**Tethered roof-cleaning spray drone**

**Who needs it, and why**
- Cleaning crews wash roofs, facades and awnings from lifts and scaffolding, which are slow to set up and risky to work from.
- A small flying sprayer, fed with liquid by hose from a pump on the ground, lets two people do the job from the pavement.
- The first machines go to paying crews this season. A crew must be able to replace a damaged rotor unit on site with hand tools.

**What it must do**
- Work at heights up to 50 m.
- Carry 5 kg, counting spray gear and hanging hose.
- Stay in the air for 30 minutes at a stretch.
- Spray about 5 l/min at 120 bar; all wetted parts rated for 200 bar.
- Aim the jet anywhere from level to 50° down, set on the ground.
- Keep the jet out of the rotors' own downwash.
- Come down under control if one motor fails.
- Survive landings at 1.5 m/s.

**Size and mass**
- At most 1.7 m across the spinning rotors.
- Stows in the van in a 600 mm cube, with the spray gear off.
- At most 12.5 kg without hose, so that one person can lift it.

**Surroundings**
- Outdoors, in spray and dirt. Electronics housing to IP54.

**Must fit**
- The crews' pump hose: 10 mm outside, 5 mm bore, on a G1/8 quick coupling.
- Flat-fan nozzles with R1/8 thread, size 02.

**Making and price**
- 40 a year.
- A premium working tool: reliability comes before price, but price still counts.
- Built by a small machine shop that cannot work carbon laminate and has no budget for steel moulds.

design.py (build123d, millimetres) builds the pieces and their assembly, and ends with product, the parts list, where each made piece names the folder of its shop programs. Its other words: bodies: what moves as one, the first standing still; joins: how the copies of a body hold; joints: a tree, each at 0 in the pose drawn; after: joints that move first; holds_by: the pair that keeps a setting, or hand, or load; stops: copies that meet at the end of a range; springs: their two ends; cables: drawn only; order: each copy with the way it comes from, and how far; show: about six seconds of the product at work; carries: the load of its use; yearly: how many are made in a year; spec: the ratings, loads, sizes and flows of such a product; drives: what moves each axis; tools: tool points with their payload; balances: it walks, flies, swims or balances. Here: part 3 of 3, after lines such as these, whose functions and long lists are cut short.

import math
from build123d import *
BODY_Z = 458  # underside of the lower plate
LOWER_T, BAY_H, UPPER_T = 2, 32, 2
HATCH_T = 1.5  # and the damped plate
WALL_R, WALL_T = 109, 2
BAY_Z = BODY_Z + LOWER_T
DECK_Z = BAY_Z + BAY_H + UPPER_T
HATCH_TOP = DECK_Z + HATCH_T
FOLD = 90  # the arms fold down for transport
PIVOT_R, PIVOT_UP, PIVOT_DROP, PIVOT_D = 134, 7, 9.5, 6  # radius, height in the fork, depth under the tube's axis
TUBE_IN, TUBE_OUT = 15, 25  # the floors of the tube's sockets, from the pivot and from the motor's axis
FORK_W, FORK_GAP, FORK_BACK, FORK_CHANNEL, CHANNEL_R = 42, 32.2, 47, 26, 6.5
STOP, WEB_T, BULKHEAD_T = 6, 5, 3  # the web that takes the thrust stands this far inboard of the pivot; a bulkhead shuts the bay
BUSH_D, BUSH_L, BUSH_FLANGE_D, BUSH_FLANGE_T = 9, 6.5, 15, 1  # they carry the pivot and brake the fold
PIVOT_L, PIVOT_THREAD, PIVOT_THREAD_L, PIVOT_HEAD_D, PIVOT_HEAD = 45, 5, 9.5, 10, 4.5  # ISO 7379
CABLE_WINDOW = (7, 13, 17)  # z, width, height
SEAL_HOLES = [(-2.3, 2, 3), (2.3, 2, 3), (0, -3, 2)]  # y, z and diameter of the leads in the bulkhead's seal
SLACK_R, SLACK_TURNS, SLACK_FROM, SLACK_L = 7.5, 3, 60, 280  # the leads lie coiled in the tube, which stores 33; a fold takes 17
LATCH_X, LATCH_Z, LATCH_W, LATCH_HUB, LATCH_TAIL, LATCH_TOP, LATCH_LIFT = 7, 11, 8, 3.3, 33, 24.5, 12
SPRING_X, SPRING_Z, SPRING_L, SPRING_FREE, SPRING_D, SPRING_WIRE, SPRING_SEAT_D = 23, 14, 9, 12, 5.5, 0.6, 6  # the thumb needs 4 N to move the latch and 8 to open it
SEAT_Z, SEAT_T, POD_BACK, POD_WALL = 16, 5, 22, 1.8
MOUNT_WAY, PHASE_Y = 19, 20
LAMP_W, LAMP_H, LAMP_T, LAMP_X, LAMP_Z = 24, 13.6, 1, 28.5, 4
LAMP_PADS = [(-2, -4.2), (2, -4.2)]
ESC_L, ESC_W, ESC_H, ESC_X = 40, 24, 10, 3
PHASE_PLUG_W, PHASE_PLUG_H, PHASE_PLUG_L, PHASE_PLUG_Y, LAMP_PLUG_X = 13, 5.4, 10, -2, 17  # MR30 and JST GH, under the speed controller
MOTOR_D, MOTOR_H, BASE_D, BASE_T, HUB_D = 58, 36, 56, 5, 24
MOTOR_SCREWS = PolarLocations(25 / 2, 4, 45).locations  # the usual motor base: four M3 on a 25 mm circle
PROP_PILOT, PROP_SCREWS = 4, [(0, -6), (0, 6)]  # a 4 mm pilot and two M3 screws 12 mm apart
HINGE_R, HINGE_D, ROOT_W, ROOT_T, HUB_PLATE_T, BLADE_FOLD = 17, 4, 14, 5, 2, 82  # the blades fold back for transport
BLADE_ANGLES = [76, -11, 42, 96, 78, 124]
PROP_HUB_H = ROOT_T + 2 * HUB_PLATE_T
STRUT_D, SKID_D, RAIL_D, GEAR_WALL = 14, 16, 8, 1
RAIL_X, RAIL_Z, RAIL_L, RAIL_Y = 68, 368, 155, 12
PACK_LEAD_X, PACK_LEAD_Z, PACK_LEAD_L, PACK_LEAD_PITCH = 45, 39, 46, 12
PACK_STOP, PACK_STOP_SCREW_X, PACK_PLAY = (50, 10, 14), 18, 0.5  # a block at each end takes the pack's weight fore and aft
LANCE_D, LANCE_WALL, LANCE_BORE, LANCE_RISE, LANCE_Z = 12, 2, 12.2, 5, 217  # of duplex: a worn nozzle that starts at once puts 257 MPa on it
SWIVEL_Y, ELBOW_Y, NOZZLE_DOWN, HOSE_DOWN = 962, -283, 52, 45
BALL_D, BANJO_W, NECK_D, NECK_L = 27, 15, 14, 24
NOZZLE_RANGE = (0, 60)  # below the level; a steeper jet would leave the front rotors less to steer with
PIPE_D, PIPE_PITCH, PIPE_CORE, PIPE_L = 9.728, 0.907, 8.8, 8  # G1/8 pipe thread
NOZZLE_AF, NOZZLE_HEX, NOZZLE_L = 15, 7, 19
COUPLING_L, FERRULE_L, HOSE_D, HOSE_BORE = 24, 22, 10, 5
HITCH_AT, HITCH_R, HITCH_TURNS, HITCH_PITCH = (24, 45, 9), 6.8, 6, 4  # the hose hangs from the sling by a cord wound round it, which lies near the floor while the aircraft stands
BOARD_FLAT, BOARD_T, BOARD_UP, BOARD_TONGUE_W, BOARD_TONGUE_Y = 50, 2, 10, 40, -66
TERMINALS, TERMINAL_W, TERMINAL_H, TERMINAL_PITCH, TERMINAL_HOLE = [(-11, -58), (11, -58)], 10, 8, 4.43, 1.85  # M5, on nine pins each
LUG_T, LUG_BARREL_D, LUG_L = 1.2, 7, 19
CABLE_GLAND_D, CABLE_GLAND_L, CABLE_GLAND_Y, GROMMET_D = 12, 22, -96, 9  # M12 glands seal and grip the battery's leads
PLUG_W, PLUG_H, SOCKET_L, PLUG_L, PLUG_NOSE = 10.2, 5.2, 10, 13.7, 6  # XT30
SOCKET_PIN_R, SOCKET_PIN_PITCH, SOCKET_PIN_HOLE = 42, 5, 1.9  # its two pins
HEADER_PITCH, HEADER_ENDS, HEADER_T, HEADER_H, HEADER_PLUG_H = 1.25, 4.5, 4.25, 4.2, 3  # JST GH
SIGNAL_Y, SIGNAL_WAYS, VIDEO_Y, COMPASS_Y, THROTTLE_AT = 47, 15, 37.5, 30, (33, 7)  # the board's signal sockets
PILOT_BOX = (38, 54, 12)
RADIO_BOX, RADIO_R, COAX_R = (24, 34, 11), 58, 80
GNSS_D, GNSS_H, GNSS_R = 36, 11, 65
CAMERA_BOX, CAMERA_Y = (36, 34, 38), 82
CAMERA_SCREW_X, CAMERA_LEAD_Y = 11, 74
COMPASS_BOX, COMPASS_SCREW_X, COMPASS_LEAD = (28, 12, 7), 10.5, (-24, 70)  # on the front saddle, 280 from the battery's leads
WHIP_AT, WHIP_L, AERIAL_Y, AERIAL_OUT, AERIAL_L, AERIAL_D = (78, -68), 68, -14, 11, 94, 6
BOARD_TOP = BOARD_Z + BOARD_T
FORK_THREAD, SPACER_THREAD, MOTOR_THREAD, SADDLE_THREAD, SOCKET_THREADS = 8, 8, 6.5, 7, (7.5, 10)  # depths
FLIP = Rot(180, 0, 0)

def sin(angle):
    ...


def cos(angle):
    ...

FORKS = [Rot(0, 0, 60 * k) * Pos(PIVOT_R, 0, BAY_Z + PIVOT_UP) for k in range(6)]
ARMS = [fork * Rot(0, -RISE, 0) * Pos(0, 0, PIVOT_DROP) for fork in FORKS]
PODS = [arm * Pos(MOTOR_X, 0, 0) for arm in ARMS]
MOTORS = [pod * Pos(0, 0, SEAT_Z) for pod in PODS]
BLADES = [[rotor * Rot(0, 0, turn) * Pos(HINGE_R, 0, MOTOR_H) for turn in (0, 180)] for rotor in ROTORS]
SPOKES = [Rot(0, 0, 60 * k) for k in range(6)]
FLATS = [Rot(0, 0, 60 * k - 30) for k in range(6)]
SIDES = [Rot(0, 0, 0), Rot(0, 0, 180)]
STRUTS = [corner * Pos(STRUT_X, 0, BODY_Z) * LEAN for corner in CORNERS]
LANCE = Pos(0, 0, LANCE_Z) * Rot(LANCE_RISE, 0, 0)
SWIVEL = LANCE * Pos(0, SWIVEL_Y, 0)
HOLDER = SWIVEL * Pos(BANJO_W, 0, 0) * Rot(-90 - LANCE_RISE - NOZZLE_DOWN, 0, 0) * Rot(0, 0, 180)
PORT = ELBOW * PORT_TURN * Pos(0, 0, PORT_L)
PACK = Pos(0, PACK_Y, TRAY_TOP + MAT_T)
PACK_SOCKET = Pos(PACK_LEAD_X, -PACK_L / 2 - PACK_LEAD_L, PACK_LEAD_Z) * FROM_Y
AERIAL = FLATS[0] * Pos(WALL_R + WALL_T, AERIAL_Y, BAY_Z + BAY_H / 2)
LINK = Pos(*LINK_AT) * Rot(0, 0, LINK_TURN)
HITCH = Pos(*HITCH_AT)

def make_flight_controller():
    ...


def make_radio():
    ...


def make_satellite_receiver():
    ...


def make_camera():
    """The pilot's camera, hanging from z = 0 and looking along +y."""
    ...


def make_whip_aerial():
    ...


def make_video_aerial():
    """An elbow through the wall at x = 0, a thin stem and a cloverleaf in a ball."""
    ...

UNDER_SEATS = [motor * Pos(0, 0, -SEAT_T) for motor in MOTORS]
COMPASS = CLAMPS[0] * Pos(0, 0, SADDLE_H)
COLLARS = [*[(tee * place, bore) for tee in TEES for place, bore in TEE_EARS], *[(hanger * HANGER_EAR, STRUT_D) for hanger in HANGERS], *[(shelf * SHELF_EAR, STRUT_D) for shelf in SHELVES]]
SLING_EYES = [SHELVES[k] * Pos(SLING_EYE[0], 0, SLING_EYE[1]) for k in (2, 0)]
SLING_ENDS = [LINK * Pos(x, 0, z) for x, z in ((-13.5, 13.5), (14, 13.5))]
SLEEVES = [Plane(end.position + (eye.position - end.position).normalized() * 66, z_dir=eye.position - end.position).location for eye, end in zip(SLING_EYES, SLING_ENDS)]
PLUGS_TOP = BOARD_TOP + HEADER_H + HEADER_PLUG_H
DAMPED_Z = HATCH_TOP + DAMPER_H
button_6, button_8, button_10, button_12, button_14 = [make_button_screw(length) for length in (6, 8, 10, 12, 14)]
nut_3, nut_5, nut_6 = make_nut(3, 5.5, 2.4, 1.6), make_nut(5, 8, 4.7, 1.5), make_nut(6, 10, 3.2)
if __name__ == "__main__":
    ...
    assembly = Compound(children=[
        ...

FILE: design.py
        Pos(0, 0, DAMPED_Z + HATCH_T) * make_flight_controller(),  # Flight controller-1
        FLATS[0] * Pos(RADIO_R, 0, HATCH_TOP) * make_radio(),  # Radio-1
        FLATS[4] * Pos(GNSS_R, 0, HATCH_TOP) * make_satellite_receiver(),  # Satellite receiver-1
        Pos(0, CAMERA_Y, BODY_Z) * make_camera(),  # Camera-1
        *[Pos(side * CAMERA_SCREW_X, CAMERA_Y, BAY_Z) * button_8 for side in (-1, 1)],  # Camera screw
        Pos(*WHIP_AT, BODY_Z) * make_whip_aerial(),  # Whip aerial-1
        AERIAL * make_video_aerial(),  # Video aerial-1
        *[place * nut_6 for place in (Pos(*WHIP_AT, BAY_Z), AERIAL * Pos(-WALL_T, 0, 0) * Rot(0, -90, 0))],  # Aerial nut
    ])


# ---------------------------------------------------------------- the product

ALU, HARD_ALU, STEEL, BLACK, NYLON = "aluminium 6061-T6", "aluminium 7075-T6", "stainless steel 316", "black anodised", "black plastic"
X, Y, Z = (1, 0, 0), (0, 1, 0), (0, 0, 1)
BACK_X, BACK_Y, DOWN = (-1, 0, 0), (0, -1, 0), (0, 0, -1)
WORLD = Location()
SIX = range(6)


def at(place, point=(0, 0, 0)):
    return [round(v, 3) for v in (place * Pos(*point)).position]


def way(place, direction):
    return [round(v, 5) for v in ((place * Pos(*direction)).position - place.position).normalized()]


def of(name, k=0, each=1):
    """The copies that belong to the k-th arm, side or corner, which has so many each."""
    return [f"{name}-{k * each + i + 1}" for i in range(each)]


def one(name, k=0):
    return f"{name}-{k + 1}"


def propeller(k):
    return one("Propeller CCW" if k % 2 else "Propeller CW", k // 2)


def blades(k):
    return of("Blade CCW" if k % 2 else "Blade CW", k // 2, 2)


def made(name, material, finish, **more):
    return {name: {"folder": name.lower().replace(" ", "_"), "material": material, "finish": finish, **more}}


def unit(what, finish, material, grams, **more):
    return {"bought": what, "finish": finish, "material": material, "grams": grams, **more}


def thread(male, d, pitch, start, end):
    return {"male": male, "d": d, "pitch": pitch, "from": list(start), "to": list(end)}


def put(copies, direction=None, travel=60, place=WORLD, **more):
    step = {"put": [copies] if isinstance(copies, str) else list(copies), **more}
    return {**step, "from": way(place, direction), "travel": travel} if direction else step


def lead(d, finish, *stations):
    """A cable through (body, place, point, direction) stations."""
    return {"d": d, "finish": finish, "through": [[body, at(place, point), way(place, direction)] for body, place, point, direction in stations]}


def arm_steps(k):
    """One arm, built on the bench from the knuckle outward. The speed controller comes with its leads and their plugs, which pass tube, knuckle and fork."""
    arm = ARMS[k]
    return [
        {"group": f"fork {k + 1}", "steps": [put(one("Root fork", k)), put(of("Fork dowel", k, 2), DOWN, 10)]},
        {"group": f"pivot {k + 1}", "steps": [put(one("Pivot bolt", k)), *[put(disc, BACK_Y, 60, FORKS[k]) for disc in of("Disc spring", k, 4)]]},
        {"group": f"shell {k + 1}", "steps": [put(one("Pod shell", k)), put(one("Lamp board", k), Z, 20, arm), put(one("Lens", k), X, 10, arm)]},
        {"group": f"pod {k + 1}", "steps": [
            put(one("Motor mount", k)),
            put([one("Motor base", k), one("Bell", k)], Z, 20, arm),
            put([*of("Motor screw", k, 4), one("Phase bush", k)], DOWN, 40, arm),
            put(one("Speed controller", k), DOWN, 30, arm),
            put([*of("Controller screw", k, 2), one("Lamp plug", k)], DOWN, 25, arm),
            put(one("Phase plug", k), Y, 30, arm),
            put(f"@shell {k + 1}", DOWN, 35, arm),
            put(of("Pod screw", k, 2), DOWN, 35, arm)]},
        {"group": f"arm {k + 1}", "steps": [
            put(one("Knuckle", k)),
            put(one("Latch spring", k), Z, 15, arm),
            put(one("Latch", k), Z, 20, arm),
            put(one("Latch pin", k), Y, 35, arm),
            put(one("Knuckle bush", k), X, 65, arm),
            put(one("Arm tube", k), X, 50, arm),
            put(f"@pod {k + 1}", X, 50, arm),
            put([one("Cross pin", 2 * k), one("Arm pinch screw", 2 * k)], Y, 50, arm),
            put(one("Cross pin", 2 * k + 1), Z, 15, arm),
            put(one("Arm pinch screw", 2 * k + 1), DOWN, 40, arm)]},
    ]


def collar_steps(n):
    place, _ = COLLARS[n]
    return [put(one("Collar nut", n), BACK_Y, 12, place), put(one("Collar screw", n), Y, 25, place)]


def leg_steps(side):
    """A skid with its two struts and all that is clamped on them."""
    pair, steps, groups = (2 * side, 2 * side + 1), [put(one("Skid", side))], []
    for k, end in zip(pair, (Y, BACK_Y)):
        groups.append({"group": f"tray clamp {k + 1}", "steps": [put(one("Tray clamp", k)), put(of("Insert", k, 2), Z, 12)]})
        steps += [put(one("Skid tee", k), end, 320, SIDES[side]), put(one("Strut", k), Z, 45, STRUTS[k]), *collar_steps(2 * k), *collar_steps(2 * k + 1),
                  put(f"@tray clamp {k + 1}", Z, 280, STRUTS[k]), put(one("Cross bolt", k), Y, 30, STRUTS[k]), put(one("Cross nut", k), BACK_Y, 12, STRUTS[k]), *collar_steps(12 + k),
                  put(one("Rail hanger", k), Z, 110, STRUTS[k]), *collar_steps(8 + k),
                  put(one("Strut socket", k), Z, 50, STRUTS[k]), put(one("Cross bolt", 4 + k), Y, 30, STRUTS[k]), put(one("Cross nut", 4 + k), BACK_Y, 12, STRUTS[k]),
                  put(one("Socket pinch screw", k), Y, 30, STRUTS[k]), put(one("Skid pad", k), end, 55, SIDES[side])]
    return [*groups, {"group": f"leg {side + 1}", "steps": [*steps, put(one("Rail", side), Y, 200)]}]


BOARD_SOCKETS = [*of("Arm socket", 0, 6), *of("Throttle socket", 0, 6), *of("Battery terminal", 0, 2), "Signal socket-1", "Camera socket-1", "Compass socket-1"]
ORDER = [
    *[step for k in SIX for step in arm_steps(k)],
    *leg_steps(0), *leg_steps(1),
    {"group": "board", "steps": [put("Power board-1"), put(BOARD_SOCKETS, Z, 15)]},
    {"group": "aerial", "steps": [put("Aerial wall-1"), put("Video aerial-1", X, 15, AERIAL), put("Aerial nut-2", BACK_X, 12, AERIAL)]},
    *[{"group": f"pack stop {k + 1}", "steps": [put(one("Pack stop", k)), put(of("Insert", 4 + k, 2), DOWN, 12)]} for k in range(2)],
    {"group": "tray", "steps": [
        put("Tray-1"), put("Battery mat-1", Z, 20), put("Front saddle-1", Z, 40), put(of("Tray screw", 4, 2), DOWN, 20), put("Rear saddle-1", DOWN, 20), put(of("Tray screw", 5, 2), Z, 20),
        put("@pack stop 1", Z, 20), put("@pack stop 2", Z, 20), put(of("Tray screw", 3, 4), DOWN, 20), put("Compass-1", Z, 15, COMPASS), put(of("Compass screw", 0, 2), Z, 20, COMPASS)]},
    {"group": "nozzle", "steps": [put("Nozzle holder-1"), put("Nozzle-1", Z, 15, HOLDER), put("Bolt seal-2", X, 10)]},
    {"group": "lance", "steps": [
        put("Lance-1"), put("Inlet elbow-1", BACK_Y, 20, LANCE), put("Swivel eye-1", Y, 20, LANCE), put(["Face seal-1", "Stop pin-1"], X, 10), put("Bolt seal-1", BACK_X, 10), put("@nozzle", X, 20),
        put("Swivel bolt-1", X, 50), put("Swivel washer-1", BACK_X, 15), put("Swivel nut-1", BACK_X, 15), put("Port seal-1", Z, 10, PORT), put("Quick coupling-1", Z, 20, PORT)]},
    put("Lower plate-1"),
    put([*of("Board post", 0, 4), *of("Drain valve", 0, 2)], DOWN, 15), put(["Breather-1", "Camera bung-1", "Compass bung-1"], Z, 10),
    put(of("Cable gland", 0, 2), DOWN, 15), put(of("Gland nut", 0, 2), Z, 15),
    *[put(f"@fork {k + 1}", Z, 40) for k in SIX], put(of("Plate spacer", 0, 6), Z, 40),
    *[put(one("Root grommet", k), path=[at(SPOKES[k], (-14, 0, 0)), [0, 0, 35]]) for k in SIX],
    put([*of("Lower fork screw", 0, 24), *of("Spacer screw", 0, 6)], DOWN, 20),
    put("Camera-1", DOWN, 20), put(of("Camera screw", 0, 2), Z, 50),
    put("Whip aerial-1", DOWN, 20), put("Aerial nut-1", Z, 40),
    put("@leg 1", DOWN, 30), put("@leg 2", DOWN, 30), put(of("Socket screw", 0, 16), Z, 50),
    put(of("Side wall", 0, 5), Z, 40), put("@aerial", Z, 130),
    put("Upper plate-1", Z, 30), put(of("Upper fork screw", 0, 18), Z, 20),
    put("@board", Z, 40), put(of("Board screw", 0, 4), Z, 40),
    put([*of("Battery lug", 0, 2), "Signal plug-1", "Camera plug-1", "Compass plug-1"], Z, 30), put(of("Terminal screw", 0, 2), Z, 30),
    *[step for k in SIX for step in (
        *[put(copy, path=[at(SPOKES[k], (0, -side * (BUSH_L + 1), 0)), [0, 0, 40]]) for copy, side in zip(of("Friction bush", k, 2), (1, -1))],
        put(f"@arm {k + 1}", Z, 60), put(f"@pivot {k + 1}", Y, 60, FORKS[k]), put(one("Pivot washer", k), BACK_Y, 12, FORKS[k]), put(one("Pivot nut", k), BACK_Y, 12, FORKS[k]),
        put(one("Root seal", k), path=[at(SPOKES[k], (-14, 0, 0)), [0, 0, 45]]), put(one("Arm plug", k), path=[at(SPOKES[k], (8, 0, 0)), [0, 0, 45]]), put(one("Throttle plug", k), Z, 30))],
    {"group": "avionics", "steps": [put("Hatch-1"), put([*of("Damper", 0, 4), "Grommet-1"], Z, 20), put("Damped plate-1", Z, 20), put("Flight controller-1", Z, 20), put(["Radio-1", "Satellite receiver-1"], Z, 30)]},
    put("@avionics", Z, 20), put(of("Hatch screw", 0, 6), Z, 20),
    put("Cover gasket-1", Z, 40), put(of("Gasket limiter", 0, 6), Z, 10), put("Cover-1", Z, 40), put(of("Cover screw", 0, 6), Z, 40),
    put("@tray", Y, 400), put(of("Tray screw", 0, 8), Z, 20),
    put("@lance", DOWN, 60, LANCE), put(of("Lance cap", 0, 2), DOWN, 20, LANCE), put(of("Cap screw", 0, 4), DOWN, 25, LANCE),
    put(["Sling link-1", *of("Cord sleeve", 0, 2)], Y, 300),
    put(["Battery-1", "Battery socket-1"], path=[[0, 0, PACK_STOP[2]], [0, -300, 0]]), put(of("Battery strap", 0, 2), in_place="threaded"),
    *[step for k in SIX for step in (put([propeller(k), *blades(k)], Z, 20, ARMS[k]), put(of("Prop screw", k, 2), Z, 25, ARMS[k]))],
    put("Hose end-1", Z, 30, PORT), put("Battery plug-1", BACK_Y, 25),
]

def arm_leads(k):
    """Power and signal from their plugs on the board through fork, knuckle and tube to the speed controller; into its sockets, three phases and the lamp's pair."""
    body, arm, pod, spoke, seat = f"arm {k + 1}", ARMS[k], PODS[k], SPOKES[k], UNDER_SEATS[k]
    plug_x, plug_z, middle, rise = BOARD_FLAT + PLUG_L, BOARD_TOP + PLUG_H / 2, BAY_Z + PIVOT_UP + CABLE_WINDOW[0], SLACK_L / SLACK_TURNS / (2 * math.pi)
    starts = [*[[((plug_x, side * SOCKET_PIN_PITCH / 2, plug_z), X)] for side in (-1, 1)],
              [((*THROTTLE_AT, PLUGS_TOP), Z), ((THROTTLE_AT[0] + 9, THROTTLE_AT[1] + 1, PLUGS_TOP + 8), X), ((plug_x + 2, THROTTLE_AT[1], plug_z - 1), (1, -0.4, -0.5))]]
    leads = []
    for (finish, y, z), (across, up, d), start in zip((("red rubber", -1.6, 1.2), ("black rubber", 1.6, 1.2), ("white plastic", 0, -1.6)), SEAL_HOLES, starts):
        leads.append(lead(d, finish,
                          *[("frame", spoke, point, direction) for point, direction in start],
                          *[("frame", spoke, (PIVOT_R - FORK_BACK + x, across, middle + up), X) for x in (-2, BULKHEAD_T)],
                          ("frame", spoke, (PIVOT_R - 27, y, middle - 1 + z), X),
                          (body, arm, (2, y, z), X), (body, arm, (TUBE_IN, y, z), X),
                          *[(body, arm, (SLACK_FROM + rise * math.radians(turn), y + SLACK_R * cos(turn), z + SLACK_R * sin(turn)), (rise, -SLACK_R * sin(turn), SLACK_R * cos(turn)))
                            for turn in range(0, 360 * SLACK_TURNS + 1, 90)],
                          (body, pod, (-TUBE_OUT, y, 3 + z), X),
                          (body, seat, (ESC_X - ESC_L / 2, y, z - ESC_H / 2 - 2), X)))
    phase_end, phase_z = PHASE_PLUG_Y + PHASE_PLUG_L, -ESC_H - PHASE_PLUG_H / 2
    leads += [lead(2.6, "black rubber", (body, seat, (x, PHASE_Y, SEAT_T), DOWN), (body, seat, (x, PHASE_Y, -1), DOWN), (body, seat, (x, phase_end, phase_z), BACK_Y)) for x in (-3.5, 0, 3.5)]
    for finish, side, (y, z) in zip(("red rubber", "black rubber"), (-1, 1), LAMP_PADS):  # long enough to be plugged with the shell off
        lane = side * HEADER_PITCH / 2
        leads.append(lead(1, finish, (body, seat, (LAMP_PLUG_X, lane, -ESC_H - HEADER_H - HEADER_PLUG_H), DOWN), (body, pod, (LAMP_PLUG_X - 5, lane, -10.5), BACK_X), (body, pod, (-8, lane, -10.5), BACK_X),
                          (body, pod, (-13 - lane, -5, -9.5), BACK_Y), (body, pod, (-8, -10 - lane, -8.5), X), (body, pod, (14, -9 - lane, -7), X), (body, pod, (LAMP_X, y, LAMP_Z + z), X)))
    return leads


def frame_lead(d, finish, *stations, place=WORLD):
    return lead(d, finish, *[("frame", place, point, direction) for point, direction in stations])


def sling_cord(eye, end, sleeve):
    along = tuple((end.position - eye.position).normalized())
    return frame_lead(2.5, "grey plastic", *[(tuple(place.position), along) for place in (eye, sleeve, end)])


PLUG_END = (PACK * PACK_SOCKET * Pos(0, 0, 50)).position
PILOT_Z = DAMPED_Z + HATCH_T + PILOT_BOX[2] / 2
HOSE_START = COUPLING_L + FERRULE_L
HOSE_TOP = (PORT * Pos(0, 0, HOSE_START)).position
LOOP_R = (HOSE_TOP.Z - HITCH_AT[2]) / (1 + cos(HOSE_DOWN + LANCE_RISE))  # the slack hose turns forward to the hitch in this radius
LOOP_Y = HOSE_TOP.Y + LOOP_R * sin(HOSE_DOWN + LANCE_RISE)

# Rails. 44.4 V from the 12S pack and its 150 A fuse, 30 A hovering, 50 A with the full hose, 144 A peak: anti-spark plug (the hard stop), two 8 AWG leads with bolted lugs, shunts on the power board.
#   Each of the six speed controllers (40 A): a 30 A fuse and two keyed plugs on the power board, two 16 AWG leads of 24 A peak and a signal pair through the arm.
#   Each motor: three phase leads, plugged into its speed controller; it has no brake or encoder. Each lamp: 5 V, 45 mA, two leads plugged into that controller.
# Three rails of 5 V, 1 A, each from its own fuse and 100 V converter on the power board, so that a fault on one leaves the others up:
#   flight controller and satellite receiver, 0.6 A, by a 15-way lead that also carries the six throttles, the pack's volts and amps, the compass's CAN pair and the video;
#   radio, 0.6 A, by that lead and on from the flight controller; two coaxial leads join it to its aerials;
#   what is out in the spray, 0.25 A: camera and compass, each by a 4-way lead.
# The kill switch is on the pilot's transmitter; the second operator stops the liquid at the ground pump.
CABLES = [
    *[cable for k in SIX for cable in arm_leads(k)],
    *[frame_lead(6, "black rubber", ((x, 0, -PACK_LEAD_L), Z), ((x, 0, 0), Z), place=PACK * PACK_SOCKET) for x in (-PACK_LEAD_PITCH / 2, PACK_LEAD_PITCH / 2)],
    *[frame_lead(6, "black rubber", ((PLUG_END.X + side * 6, PLUG_END.Y, PLUG_END.Z), BACK_Y), ((18, PLUG_END.Y - 27 - side * 6, PLUG_END.Z + 1), BACK_X), ((-9 - side * 6, PLUG_END.Y, PLUG_END.Z + 6), (0, 1, 0.3)),
                 ((-side * 4, -140, 345), (0, 0.3, 1)), ((x * 0.7, -112, 402), (0, 0.5, 1)), *[((x, CABLE_GLAND_Y, z), Z) for z in (BODY_Z - CABLE_GLAND_L, BAY_Z + 4)],
                 ((x, y - LUG_L, BOARD_TOP + TERMINAL_H + LUG_BARREL_D / 2 - 0.2), Y))
      for side, (x, y) in zip((1, -1), TERMINALS)],
    frame_lead(3, "black plastic", ((0, SIGNAL_Y, PLUGS_TOP), Z), ((0, SIGNAL_Y, PILOT_Z - 16), Z), ((0, PILOT_BOX[1] / 2, PILOT_Z), BACK_Y)),
    frame_lead(2, "black plastic", ((0, CAMERA_LEAD_Y, BODY_Z), Z), ((0, CAMERA_LEAD_Y, BAY_Z + 12), Z), ((9, SIGNAL_Y + 8, PLUGS_TOP + 9), BACK_Y), ((6, VIDEO_Y + 5, PLUGS_TOP + 9), (-0.8, -1, -0.1)), ((0, VIDEO_Y, PLUGS_TOP), DOWN)),
    frame_lead(2, "black plastic", (at(COMPASS, (0, -COMPASS_BOX[1] / 2, COMPASS_BOX[2] / 2)), way(COMPASS, BACK_Y)), ((-14, 144, 272), (-0.6, -0.8, 0.7)),
               ((RAIL_D / 2 + 1.1 - RAIL_X, RAIL_Y + RAIL_L / 2 - 3, RAIL_Z), (0, -0.3, 1)),  # tied to the left rail's front end
               *[((*COMPASS_LEAD, z), Z) for z in (BODY_Z - 10, BAY_Z + 12)], ((-16, SIGNAL_Y + 6, PLUGS_TOP + 9), (0.4, -1, 0)), ((-5, COMPASS_Y + 8, PLUGS_TOP + 9), (0.6, -1, 0)), ((0, COMPASS_Y, PLUGS_TOP), DOWN)),
    frame_lead(2, "black plastic", ((PILOT_BOX[0] / 2, -4, PILOT_Z), X), (at(FLATS[0], (RADIO_R - 8, RADIO_BOX[1] / 2 + 9, HATCH_TOP + 8)), way(FLATS[0], (1, -0.2, -0.2))), (at(FLATS[0], (RADIO_R + 4, RADIO_BOX[1] / 2, HATCH_TOP + 5)), way(FLATS[0], BACK_Y))),
    frame_lead(2, "black plastic", ((-PILOT_BOX[0] / 2, -4, PILOT_Z), BACK_X), ((-GNSS_R * cos(30), GNSS_D / 2 - GNSS_R * sin(30), HATCH_TOP + 5), BACK_Y)),
    frame_lead(1.5, "black plastic", ((RADIO_R + RADIO_BOX[0] / 2, -3, HATCH_TOP + 8), X), ((COAX_R, -1.2, HATCH_TOP), DOWN), ((COAX_R, -1.2, DECK_Z - 2), DOWN), (at(FLATS[0].inverse(), (*WHIP_AT, BAY_Z + 8)), DOWN), place=FLATS[0]),
    frame_lead(1.5, "black plastic", ((RADIO_R + RADIO_BOX[0] / 2, 3, HATCH_TOP + 8), X), ((COAX_R, 1.2, HATCH_TOP), DOWN), ((COAX_R, 1.2, DECK_Z - 2), DOWN), ((WALL_R + WALL_T - 8, AERIAL_Y, BAY_Z + BAY_H / 2), X), place=FLATS[0]),
    *[sling_cord(*parts) for parts in zip(SLING_EYES, SLING_ENDS, SLEEVES)],
    frame_lead(2.5, "grey plastic", (at(LINK, (1.7, 0, -10.7)), way(LINK, Y)),  # from the link's lower bar to the gripping hitch round the hose
               *[(at(HITCH, (HITCH_R * sin(turn), HITCH_PITCH * turn / 360, HITCH_R * cos(turn))), (HITCH_R * cos(turn), HITCH_PITCH / (2 * math.pi), -HITCH_R * sin(turn)))
                 for turn in range(0, 360 * HITCH_TURNS + 1, 90)]),
    frame_lead(HOSE_D, "black rubber", (at(PORT, (0, 0, HOSE_START)), way(PORT, Z)), ((0, LOOP_Y - LOOP_R, HITCH_AT[2] + LOOP_R), DOWN), ((0, LOOP_Y, HITCH_AT[2]), Y),
               *[(at(HITCH, (0, along, 0)), Y) for along in (-45, 0, 45, 105, 165)]),
]

FOLDS = [f"fold {k + 1}" for k in SIX]
SPINS = [f"rotor {k + 1}" for k in SIX]
LATCHES = [f"latch {k + 1}" for k in SIX]
BLADE_HINGES = [[f"blade {k + 1}{side}" for side in "ab"] for k in SIX]
# For transport each propeller is turned across its arm, and both blades are laid back along it
STOWED = [{SPINS[k]: (90 - BLADE_ANGLES[k]) * (1 if k % 2 else -1) % 360, **dict(zip(BLADE_HINGES[k], (BLADE_FOLD, -BLADE_FOLD)))} for k in SIX]
NOZZLE_TURNS = [NOZZLE_DOWN - angle for angle in NOZZLE_RANGE[::-1]]
MOTOR = "sealed, balanced outrunner motor 5020, 170 rpm/V, 44.4 V, 18 A continuous, 25 A peak"
PROPELLERS = {hand: f"folding carbon propeller 19 x 6.1 with friction hinges, {way_round}" for hand, way_round in (("CW", "clockwise"), ("CCW", "anticlockwise"))}

product = {
    "name": "Hose-fed roof cleaning drone",
    "yearly": 40,
    "balances": True,
    "pieces": {
        **made("Lower plate", ALU, BLACK), **made("Upper plate", ALU, BLACK), **made("Hatch", ALU, BLACK), **made("Damped plate", ALU, BLACK), **made("Tray", ALU, "dark grey anodised"),
        **made("Side wall", "PA12", NYLON), **made("Aerial wall", "PA12", NYLON),
        **made("Cover", "ASA", "#a01820 plastic"), **made("Cover gasket", "foam", "black foam"), **made("Battery mat", "foam", "black foam"),  # the foam is closed-cell EPDM
        **made("Root fork", ALU, BLACK), **made("Knuckle", ALU, BLACK), **made("Latch", HARD_ALU, BLACK), **made("Latch spring", "stainless steel 304", "stainless steel"),
        **made("Friction bush", "stainless steel 303", "stainless steel"), **made("Arm tube", ALU, BLACK), **made("Motor mount", ALU, BLACK),
        **made("Pod shell", "PA12", NYLON), **made("Lens", "acrylic", "#70ff90 plastic"), **made("Lamp board", "FR4", "green plastic"), **made("Power board", "FR4", "green plastic"),
        **made("Strut socket", ALU, BLACK), **made("Strut", HARD_ALU, BLACK), **made("Skid", HARD_ALU, BLACK), **made("Rail", ALU, BLACK),
        **made("Skid tee", "PA12", NYLON), **made("Rail hanger", "PA12", NYLON), **made("Tray clamp", "PA12", NYLON), **made("Pack stop", "PA12", NYLON),
        **made("Front saddle", ALU, BLACK), **made("Rear saddle", ALU, BLACK), **made("Lance cap", ALU, BLACK),
        **made("Lance", "stainless steel 2205", "stainless steel"), **made("Inlet elbow", STEEL, "stainless steel"), **made("Swivel eye", STEEL, "stainless steel"), **made("Swivel bolt", STEEL, "stainless steel"),
        **made("Nozzle holder", STEEL, "stainless steel", threads=[thread(False, PIPE_D, PIPE_PITCH, (0, 0, NECK_L), (0, 0, NECK_L - PIPE_L - 1.5))]),
        # The nozzle's taper thread seals on PTFE tape, and is turned on until the fan lies across the lance
        "Nozzle": unit("calibrated flat-fan nozzle R1/8, 40 degrees, size 02, hardened, 250 bar", "stainless steel", "stainless steel 420", 26, threads=[thread(True, PIPE_D, PIPE_PITCH, (0, 0, 0), (0, 0, -PIPE_L))]),
        "Motor base": unit(MOTOR, BLACK, "aluminium", 175, threads=[thread(False, 3, 0.5, at(FLIP * place), at(FLIP * place, (0, 0, -MOTOR_THREAD))) for place in MOTOR_SCREWS]),
        "Bell": unit(MOTOR, BLACK, "aluminium", 115, threads=[thread(False, 3, 0.5, (x, y, MOTOR_H), (x, y, MOTOR_H - MOTOR_THREAD)) for x, y in PROP_SCREWS]),
        **{f"Propeller {hand}": unit(what, BLACK, "aluminium", 14) for hand, what in PROPELLERS.items()},
        **{f"Blade {hand}": unit(what, NYLON, "carbon laminate", 18) for hand, what in PROPELLERS.items()},
        "Speed controller": unit("potted speed controller with ears, 12S 40 A, MR30 motor socket, 5 V lamp socket", "blue plastic", "epoxy", 28),  # on heat-conducting paste
        "Phase plug": unit("cable plug MR30, 3-way, 30 A", "yellow plastic", "PA6", 2),
        "Flight controller": unit("flight controller 5 V 2.5 W, with gyroscopes, accelerometers and barometer", "orange plastic", "ABS", 45),
        "Radio": unit("radio link for control and video, 5 V 3 W", "aluminium", "aluminium", 22),
        "Satellite receiver": unit("satellite receiver, 5 V 0.5 W", "white plastic", "ABS", 20),
        "Compass": unit("potted CAN compass, 5 V 0.2 W", NYLON, "epoxy", 5),
        "Camera": unit("sealed pilot's camera, 5 V 1 W", NYLON, "ABS", 45, threads=[thread(False, 3, 0.5, (x, 0, 0), (x, 0, -7)) for x in (-CAMERA_SCREW_X, CAMERA_SCREW_X)]),
        "Whip aerial": unit("bulkhead whip aerial 2.4 GHz", NYLON, "TPE", 7, threads=[thread(True, AERIAL_D, 0.75, (0, 0, 0), (0, 0, 8))]),
        "Video aerial": unit("bulkhead cloverleaf aerial 5.8 GHz with elbow", NYLON, "PC", 11, threads=[thread(True, AERIAL_D, 0.75, (0, 0, 0), (-8, 0, 0))]),
        "Battery": unit("lithium-polymer pack 12S 44.4 V 14 Ah 15C with 150 A fuse, protection board and thermistor", "#26262a plastic", "lithium-polymer cells", 3300),
        "Battery socket": unit("anti-spark socket AS150U, 150 A", NYLON, "PA6", 25), "Battery plug": unit("anti-spark plug AS150U, 150 A", NYLON, "PA6", 25),
        "Battery strap": unit("hook-and-loop strap 20 mm with buckle", "black fabric", "fabric", 12),
        "Battery terminal": unit("solder terminal REDCUBE 74650195, M5, 85 A continuous", "tin", "brass C360", 4, threads=[thread(False, 5, 0.8, (0, 0, TERMINAL_H), (0, 0, 0))]),
        "Battery lug": unit("crimp ring lug M5 for 8 AWG, with shrink sleeve", "tin", "copper", 4),
        "Arm socket": unit("right-angle board socket XT30PW-F, 30 A", "yellow plastic", "PA6", 1.5),
        "Arm plug": unit("cable plug XT30U-M, 30 A", "yellow plastic", "PA6", 1),
        **{f"{name} socket": unit(f"board socket JST GH, {ways}-way", "white plastic", "PA6", grams) for name, ways, grams in (("Signal", SIGNAL_WAYS, 0.5), ("Camera", 4, 0.2), ("Compass", 4, 0.2), ("Throttle", 2, 0.1))},
        **{f"{name} plug": unit(f"cable plug JST GH, {ways}-way", "white plastic", "PA6", grams) for name, ways, grams in (("Signal", SIGNAL_WAYS, 0.4), ("Camera", 4, 0.2), ("Compass", 4, 0.2), ("Throttle", 2, 0.1), ("Lamp", 2, 0.1))},
        "Damper": unit("silicone damping ball 10 x 7", "blue rubber", "silicone", 0.7),
        "Grommet": unit("rubber grommet 9 x 6.4", "black rubber", "rubber EPDM", 0.4),
        "Root grommet": unit("oval rubber grommet 17 x 13", "black rubber", "rubber EPDM", 0.5),
        "Root seal": unit("split oval cable seal 17 x 13, three leads", "black rubber", "rubber EPDM", 1),
        **{name: unit("split cable bung 9 x 2", "black rubber", "rubber EPDM", 0.3) for name in ("Camera bung", "Compass bung")},
        "Drain valve": unit("duckbill valve 5", "black rubber", "silicone", 0.2), "Plate spacer": unit("round stand-off M3 x 32, tapped at both ends", BLACK, "aluminium", 2, threads=[
            thread(False, 3, 0.5, (0, 0, z), (0, 0, z + down * SPACER_THREAD)) for z, down in ((0, 1), (BAY_H, -1))]),
        "Cable gland": {"bought": "GLAND M12", "finish": NYLON}, "Gland nut": unit("lock nut M12 x 1.5 for cable glands", "nickel", "brass C360", 2, threads=[thread(False, CABLE_GLAND_D, 1.5, (0, 0, 0), (0, 0, 2.8))]),
        "Breather": unit("self-adhesive membrane vent 10 on a polyester carrier, IP67", "white plastic", "PET", 0.1), "Gasket limiter": unit("spacer ring 3.2 x 5 x 2", "aluminium", "aluminium", 0.06),
        "Knuckle bush": unit("oval silicone cable sleeve 15 x 9 x 18", "black rubber", "silicone", 0.8), "Phase bush": unit("oval silicone cable sleeve 15 x 9 x 5", "black rubber", "silicone", 0.2),
        "Skid pad": unit("foam rubber end cap for 16 mm skid tube", "black rubber", "foam", 5),
        "Sling link": unit("screw link 5 mm", "stainless steel", STEEL, 19), "Cord sleeve": unit("crimp sleeve for 2.5 mm cord", "dark grey aluminium", "aluminium", 1.6),
        "Quick coupling": unit("quick coupling socket G1/8, 250 bar", "stainless steel", STEEL, 28, threads=[thread(True, PIPE_D, PIPE_PITCH, (0, 0, 0), (0, 0, -PIPE_L))]),
        "Hose end": unit("crimped coupling nipple for 5 mm bore hose, 250 bar", "blackened steel", STEEL, 20),
        "Disc spring": unit("disc spring DIN 2093 A 12.5 x 6.2 x 0.7, 1 high", "stainless steel", "stainless spring steel 301", 0.5, flexible=True),
        "Pivot bolt": unit("shoulder screw ISO 7379 6 x 45, M5", "stainless steel", "stainless steel 304", 14, threads=[thread(True, PIVOT_THREAD, 0.8, (0, 0, -PIVOT_L), (0, 0, -PIVOT_L - PIVOT_THREAD_L))]),
        **{name: {"bought": f"ORING {bore}x1.5", "material": "rubber FKM 90 Shore A"} for name, bore in (("Bolt seal", 10), ("Port seal", 10), ("Face seal", 12))},
        # Every screw without a lock nut has a nylon locking patch on its thread
        **{name: {"bought": what, "finish": "stainless steel"} for what, names in {
            "ISO7380 M3x6": ["Controller screw"], "ISO7380 M3x8": ["Spacer screw", "Lower fork screw", "Upper fork screw", "Pod screw", "Socket screw", "Tray screw", "Board screw", "Camera screw"],
            "ISO7380 M3x10": ["Hatch screw"], "ISO7380 M3x12": ["Cover screw", "Compass screw"], "ISO7380 M3x14": ["Prop screw"], "ISO7380 M5x8": ["Terminal screw"], "ISO10642 M3x10": ["Motor screw"],
            "ISO4762 M3x12": ["Arm pinch screw", "Socket pinch screw"], "ISO4762 M3x20": ["Cap screw"], "ISO4762 M3x16": ["Collar screw"], "ISO4762 M3x25": ["Cross bolt"],
            "ISO10511 M3": ["Collar nut", "Cross nut"], "ISO7040 M5": ["Pivot nut"], "ISO4035 M6x0.75": ["Aerial nut"], "ISO7040 M8": ["Swivel nut"],
            "ISO7089 M5": ["Pivot washer"], "ISO7089 M8": ["Swivel washer"],
            "ISO2338 3x30": ["Latch pin"], "ISO2338 3x4": ["Cross pin"], "ISO2338 3x6": ["Fork dowel"], "ISO2338 2x6": ["Stop pin"], "STANDOFF M3x12": ["Board post"]}.items() for name in names},
        "Insert": {"bought": "INSERT M3x6"},
    },
    "bodies": {
        "frame": ["Lower plate-1"],
        **{f"arm {k + 1}": [*[one(name, k) for name in ("Knuckle", "Latch pin", "Latch spring", "Arm tube", "Motor mount", "Pod shell", "Lens", "Lamp board", "Speed controller", "Phase plug", "Lamp plug", "Motor base", "Knuckle bush", "Phase bush")],
                            *[copy for name, each in (("Cross pin", 2), ("Arm pinch screw", 2), ("Pod screw", 2), ("Motor screw", 4), ("Controller screw", 2)) for copy in of(name, k, each)]] for k in SIX},
        **{f"rotor {k + 1}": [one("Bell", k), propeller(k), *of("Prop screw", k, 2)] for k in SIX},
        **{name: [blade] for k in SIX for name, blade in zip(BLADE_HINGES[k], blades(k))},
        **{f"latch {k + 1}": [one("Latch", k)] for k in SIX},
        "nozzle": ["Nozzle holder-1", "Nozzle-1", "Bolt seal-2"],
    },
    "joins": [
        *[[one(a, k), one(b, k), how] for k in SIX for a, b, how in (
            ("Arm tube", "Knuckle", "clamp"), ("Arm tube", "Motor mount", "clamp"), ("Lens", "Pod shell", "glue"),
            ("Latch pin", "Knuckle", "press"),  # 0.03 tight, with retaining compound, as are the other dowels
            ("Lamp board", "Pod shell", "glue"),  # a dab of silicone in its guides
            ("Arm plug", "Arm socket", "press"), ("Phase plug", "Speed controller", "press"),  # plugged in, and held by their contacts' grip
            ("Throttle plug", "Throttle socket", "press"), ("Lamp plug", "Speed controller", "press"),  # plugged in and latched
            ("Root grommet", "Root fork", "press"), ("Root seal", "Root fork", "snap"), ("Knuckle bush", "Knuckle", "press"), ("Phase bush", "Motor mount", "press"))],
        *[[one("Cross pin", 2 * k + i), one(name, k), "press"] for k in SIX for i, name in enumerate(("Knuckle", "Motor mount"))],
        *[[copy, one("Root fork", k), "press"] for k in SIX for copy in of("Fork dowel", k, 2)],
        ["Stop pin-1", "Swivel eye-1", "glue"],  # with retaining compound
        *[[one("Strut", k), one(name, k), "clamp"] for k in range(4) for name in ("Strut socket", "Skid tee", "Rail hanger", "Tray clamp")],
        *[[one(a, k), one(b, k // 2), how] for k in range(4) for a, b, how in (("Skid tee", "Skid", "clamp"), ("Skid pad", "Skid", "press"), ("Rail hanger", "Rail", "glue"))],
        *[[copy, holder, "press"] for k, holder in enumerate([*of("Tray clamp", 0, 4), *of("Pack stop", 0, 2)]) for copy in of("Insert", k, 2)],  # knurled, and melted in
        *[[copy, "Lower plate-1", "press"] for copy in of("Board post", 0, 4)],  # self-clinching
        *[[copy, "Power board-1", "solder"] for copy in BOARD_SOCKETS],
        *[[copy, plate, "snap"] for copy in of("Damper", 0, 4) for plate in ("Hatch-1", "Damped plate-1")],
        ["Grommet-1", "Hatch-1", "snap"], *[[copy, "Lower plate-1", "press"] for copy in ("Camera bung-1", "Compass bung-1", *of("Drain valve", 0, 2))], ["Breather-1", "Lower plate-1", "glue"],
        *[[wall, plate, "glue"] for wall in ("Aerial wall-1", *of("Side wall", 0, 5), *of("Root fork", 0, 6)) for plate in ("Lower plate-1", "Upper plate-1")],  # walls and forks are bedded in one bead of silicone, all round the bay
        *[[copy, "Battery-1", "tie"] for copy in of("Battery strap", 0, 2)],  # drawn tight round pack and tray, and shut by hook and loop
        *[["Lance-1", copy, "clamp"] for copy in of("Lance cap", 0, 2)],
        *[[f"{name} plug-1", f"{name} socket-1", "press"] for name in ("Signal", "Camera", "Compass", "Battery")],  # plugged in; the three small ones latch
        ["Hose end-1", "Quick coupling-1", "press"],  # locked by the coupling's balls, and sealed by its own ring
        ["Flight controller-1", "Damped plate-1", "glue"], ["Radio-1", "Hatch-1", "glue"], ["Satellite receiver-1", "Hatch-1", "glue"], ["Battery mat-1", "Tray-1", "glue"],  # on double-sided tape
        ["Lance-1", "Inlet elbow-1", "weld"], ["Lance-1", "Swivel eye-1", "weld"],  # TIG with duplex filler, all round: a socket weld and a butt weld
    ],
    "joints": [
        *[{"name": FOLDS[k], "type": "hinge", "on": "frame", "moves": f"arm {k + 1}", "at": at(FORKS[k]), "axis": way(FORKS[k], Y), "range": [0, FOLD],
           "after": {LATCHES[k]: LATCH_LIFT, **STOWED[k]}, "holds_by": [one("Friction bush", 2 * k), one("Knuckle", k)]} for k in SIX],
        *[{"name": LATCHES[k], "type": "hinge", "on": f"arm {k + 1}", "moves": f"latch {k + 1}", "at": at(ARMS[k], (LATCH_X, 0, LATCH_Z)), "axis": way(ARMS[k], Y), "range": [0, LATCH_LIFT]} for k in SIX],
        *[{"name": SPINS[k], "type": "hinge", "on": f"arm {k + 1}", "moves": f"rotor {k + 1}", "at": at(MOTORS[k], (0, 0, MOTOR_H / 2)), "axis": way(MOTORS[k], Z if k % 2 else DOWN)} for k in SIX],
        *[{"name": name, "type": "hinge", "on": f"rotor {k + 1}", "moves": name, "at": at(place, (0, 0, PROP_HUB_H / 2)), "axis": way(place, Z), "range": [-BLADE_FOLD, BLADE_FOLD], "holds_by": [propeller(k), blade]}
          for k in SIX for name, place, blade in zip(BLADE_HINGES[k], BLADES[k], blades(k))],
        {"name": "nozzle pitch", "type": "hinge", "on": "frame", "moves": "nozzle", "at": at(SWIVEL, (BANJO_W, 0, 0)), "axis": list(X), "range": NOZZLE_TURNS, "holds_by": ["Nozzle holder-1", "Swivel eye-1"]},
    ],
    "stops": [
        *[{"joint": FOLDS[k], "at": angle, "between": [one("Knuckle", k), other]} for k in SIX for angle, other in ((0, one("Root fork", k)), (FOLD, "Lower plate-1"))],
        *[{"joint": LATCHES[k], "at": angle, "between": [one("Latch", k), one(other, k)]} for k in SIX for angle, other in ((0, "Root fork"), (LATCH_LIFT, "Knuckle"))],
        *[{"joint": name, "at": angle, "between": [blade, propeller(k)]} for k in SIX for name, blade in zip(BLADE_HINGES[k], blades(k)) for angle in (-BLADE_FOLD, BLADE_FOLD)],
        *[{"joint": "nozzle pitch", "at": angle, "between": ["Nozzle holder-1", "Stop pin-1"]} for angle in NOZZLE_TURNS],
    ],
    "springs": [{"copy": one("Latch spring", k), "from": [f"arm {k + 1}", at(ARMS[k], (SPRING_X, 0, SPRING_Z))], "to": [f"latch {k + 1}", at(ARMS[k], (SPRING_X, 0, SPRING_Z + SPRING_L))]} for k in SIX],
    # A rotor lifts 24 N at 4,200 rpm and 0.57 N m, and 58 N at 6,500 rpm and 1.4 N m. The motor gives 0.056 N m an ampere.
    # The jet raises the nose: with 200 bar and the full hose hanging plumb each rear rotor lifts up to 31 N at 0.7 N m, and each front one 14 N
    "drives": [{"joint": SPINS[k], "by": [one("Motor base", k), one("Bell", k)], "rated": 1.0, "peak": 1.4, "speed": 6500 * 6, "brake": False} for k in SIX],
    "tools": [{"on": "Tray-1", "at": at(LANCE), "payload_kg": 5}],  # the lance and its hanging hose together
    "carries": [{"on": ["Tray-1"], "newtons": 50}],
    "cables": CABLES,
    "order": ORDER,
    "show": [
        {"move": {**{name: LATCH_LIFT for name in LATCHES}, **{name: angle for pose in STOWED for name, angle in pose.items()}}, "seconds": 0.6},
        {"move": {name: FOLD for name in FOLDS}, "seconds": 0.9},
        {"move": {name: 0 for name in FOLDS}, "seconds": 0.9},
        {"move": {**{name: 0 for pair in (LATCHES, *BLADE_HINGES) for name in pair}, "nozzle pitch": 40}, "seconds": 0.6},
        {"move": {"nozzle pitch": 0}, "seconds": 0.4},
        {"light": True, "seconds": 0.3},
        {"move": {name: 2520 for name in SPINS}, "seconds": 3, "steady": True},
    ],
    "spec": {
        "grams": 11200,
        "volts": 44.4, "watts": 1200, "run_hours": 0.5,  # hovering with a short hose
        "ip": 54,  # of the bay and the room under the cover; motors, pods and the forks' wells are open, and drain
        "flows": [{"of": "water", "bar": 200, "in": at(PORT, (0, 0, HOSE_START - 2)), "out": at(HOLDER, (0, 0, NECK_L + NOZZLE_L - 2)), "bore": 0.8}],  # rated; it works at 120 bar
        "loads": [{"on": "Nozzle-1", "newtons": 25, "way": way(HOLDER, DOWN)}, *[{"on": one("Tray clamp", k), "newtons": 27, "way": way(cord, DOWN), "at": at(eye)} for k, cord, eye in zip((2, 0), SLEEVES, SLING_EYES)],  # a worn nozzle at 200 bar, and the full hose on the sling's two cords
                  {"on": "Motor mount-1", "newtons": 58, "way": way(ARMS[0], Z), "at": at(MOTORS[0])}, {"in": "Lance-1", "bar": 200}],
    },
}
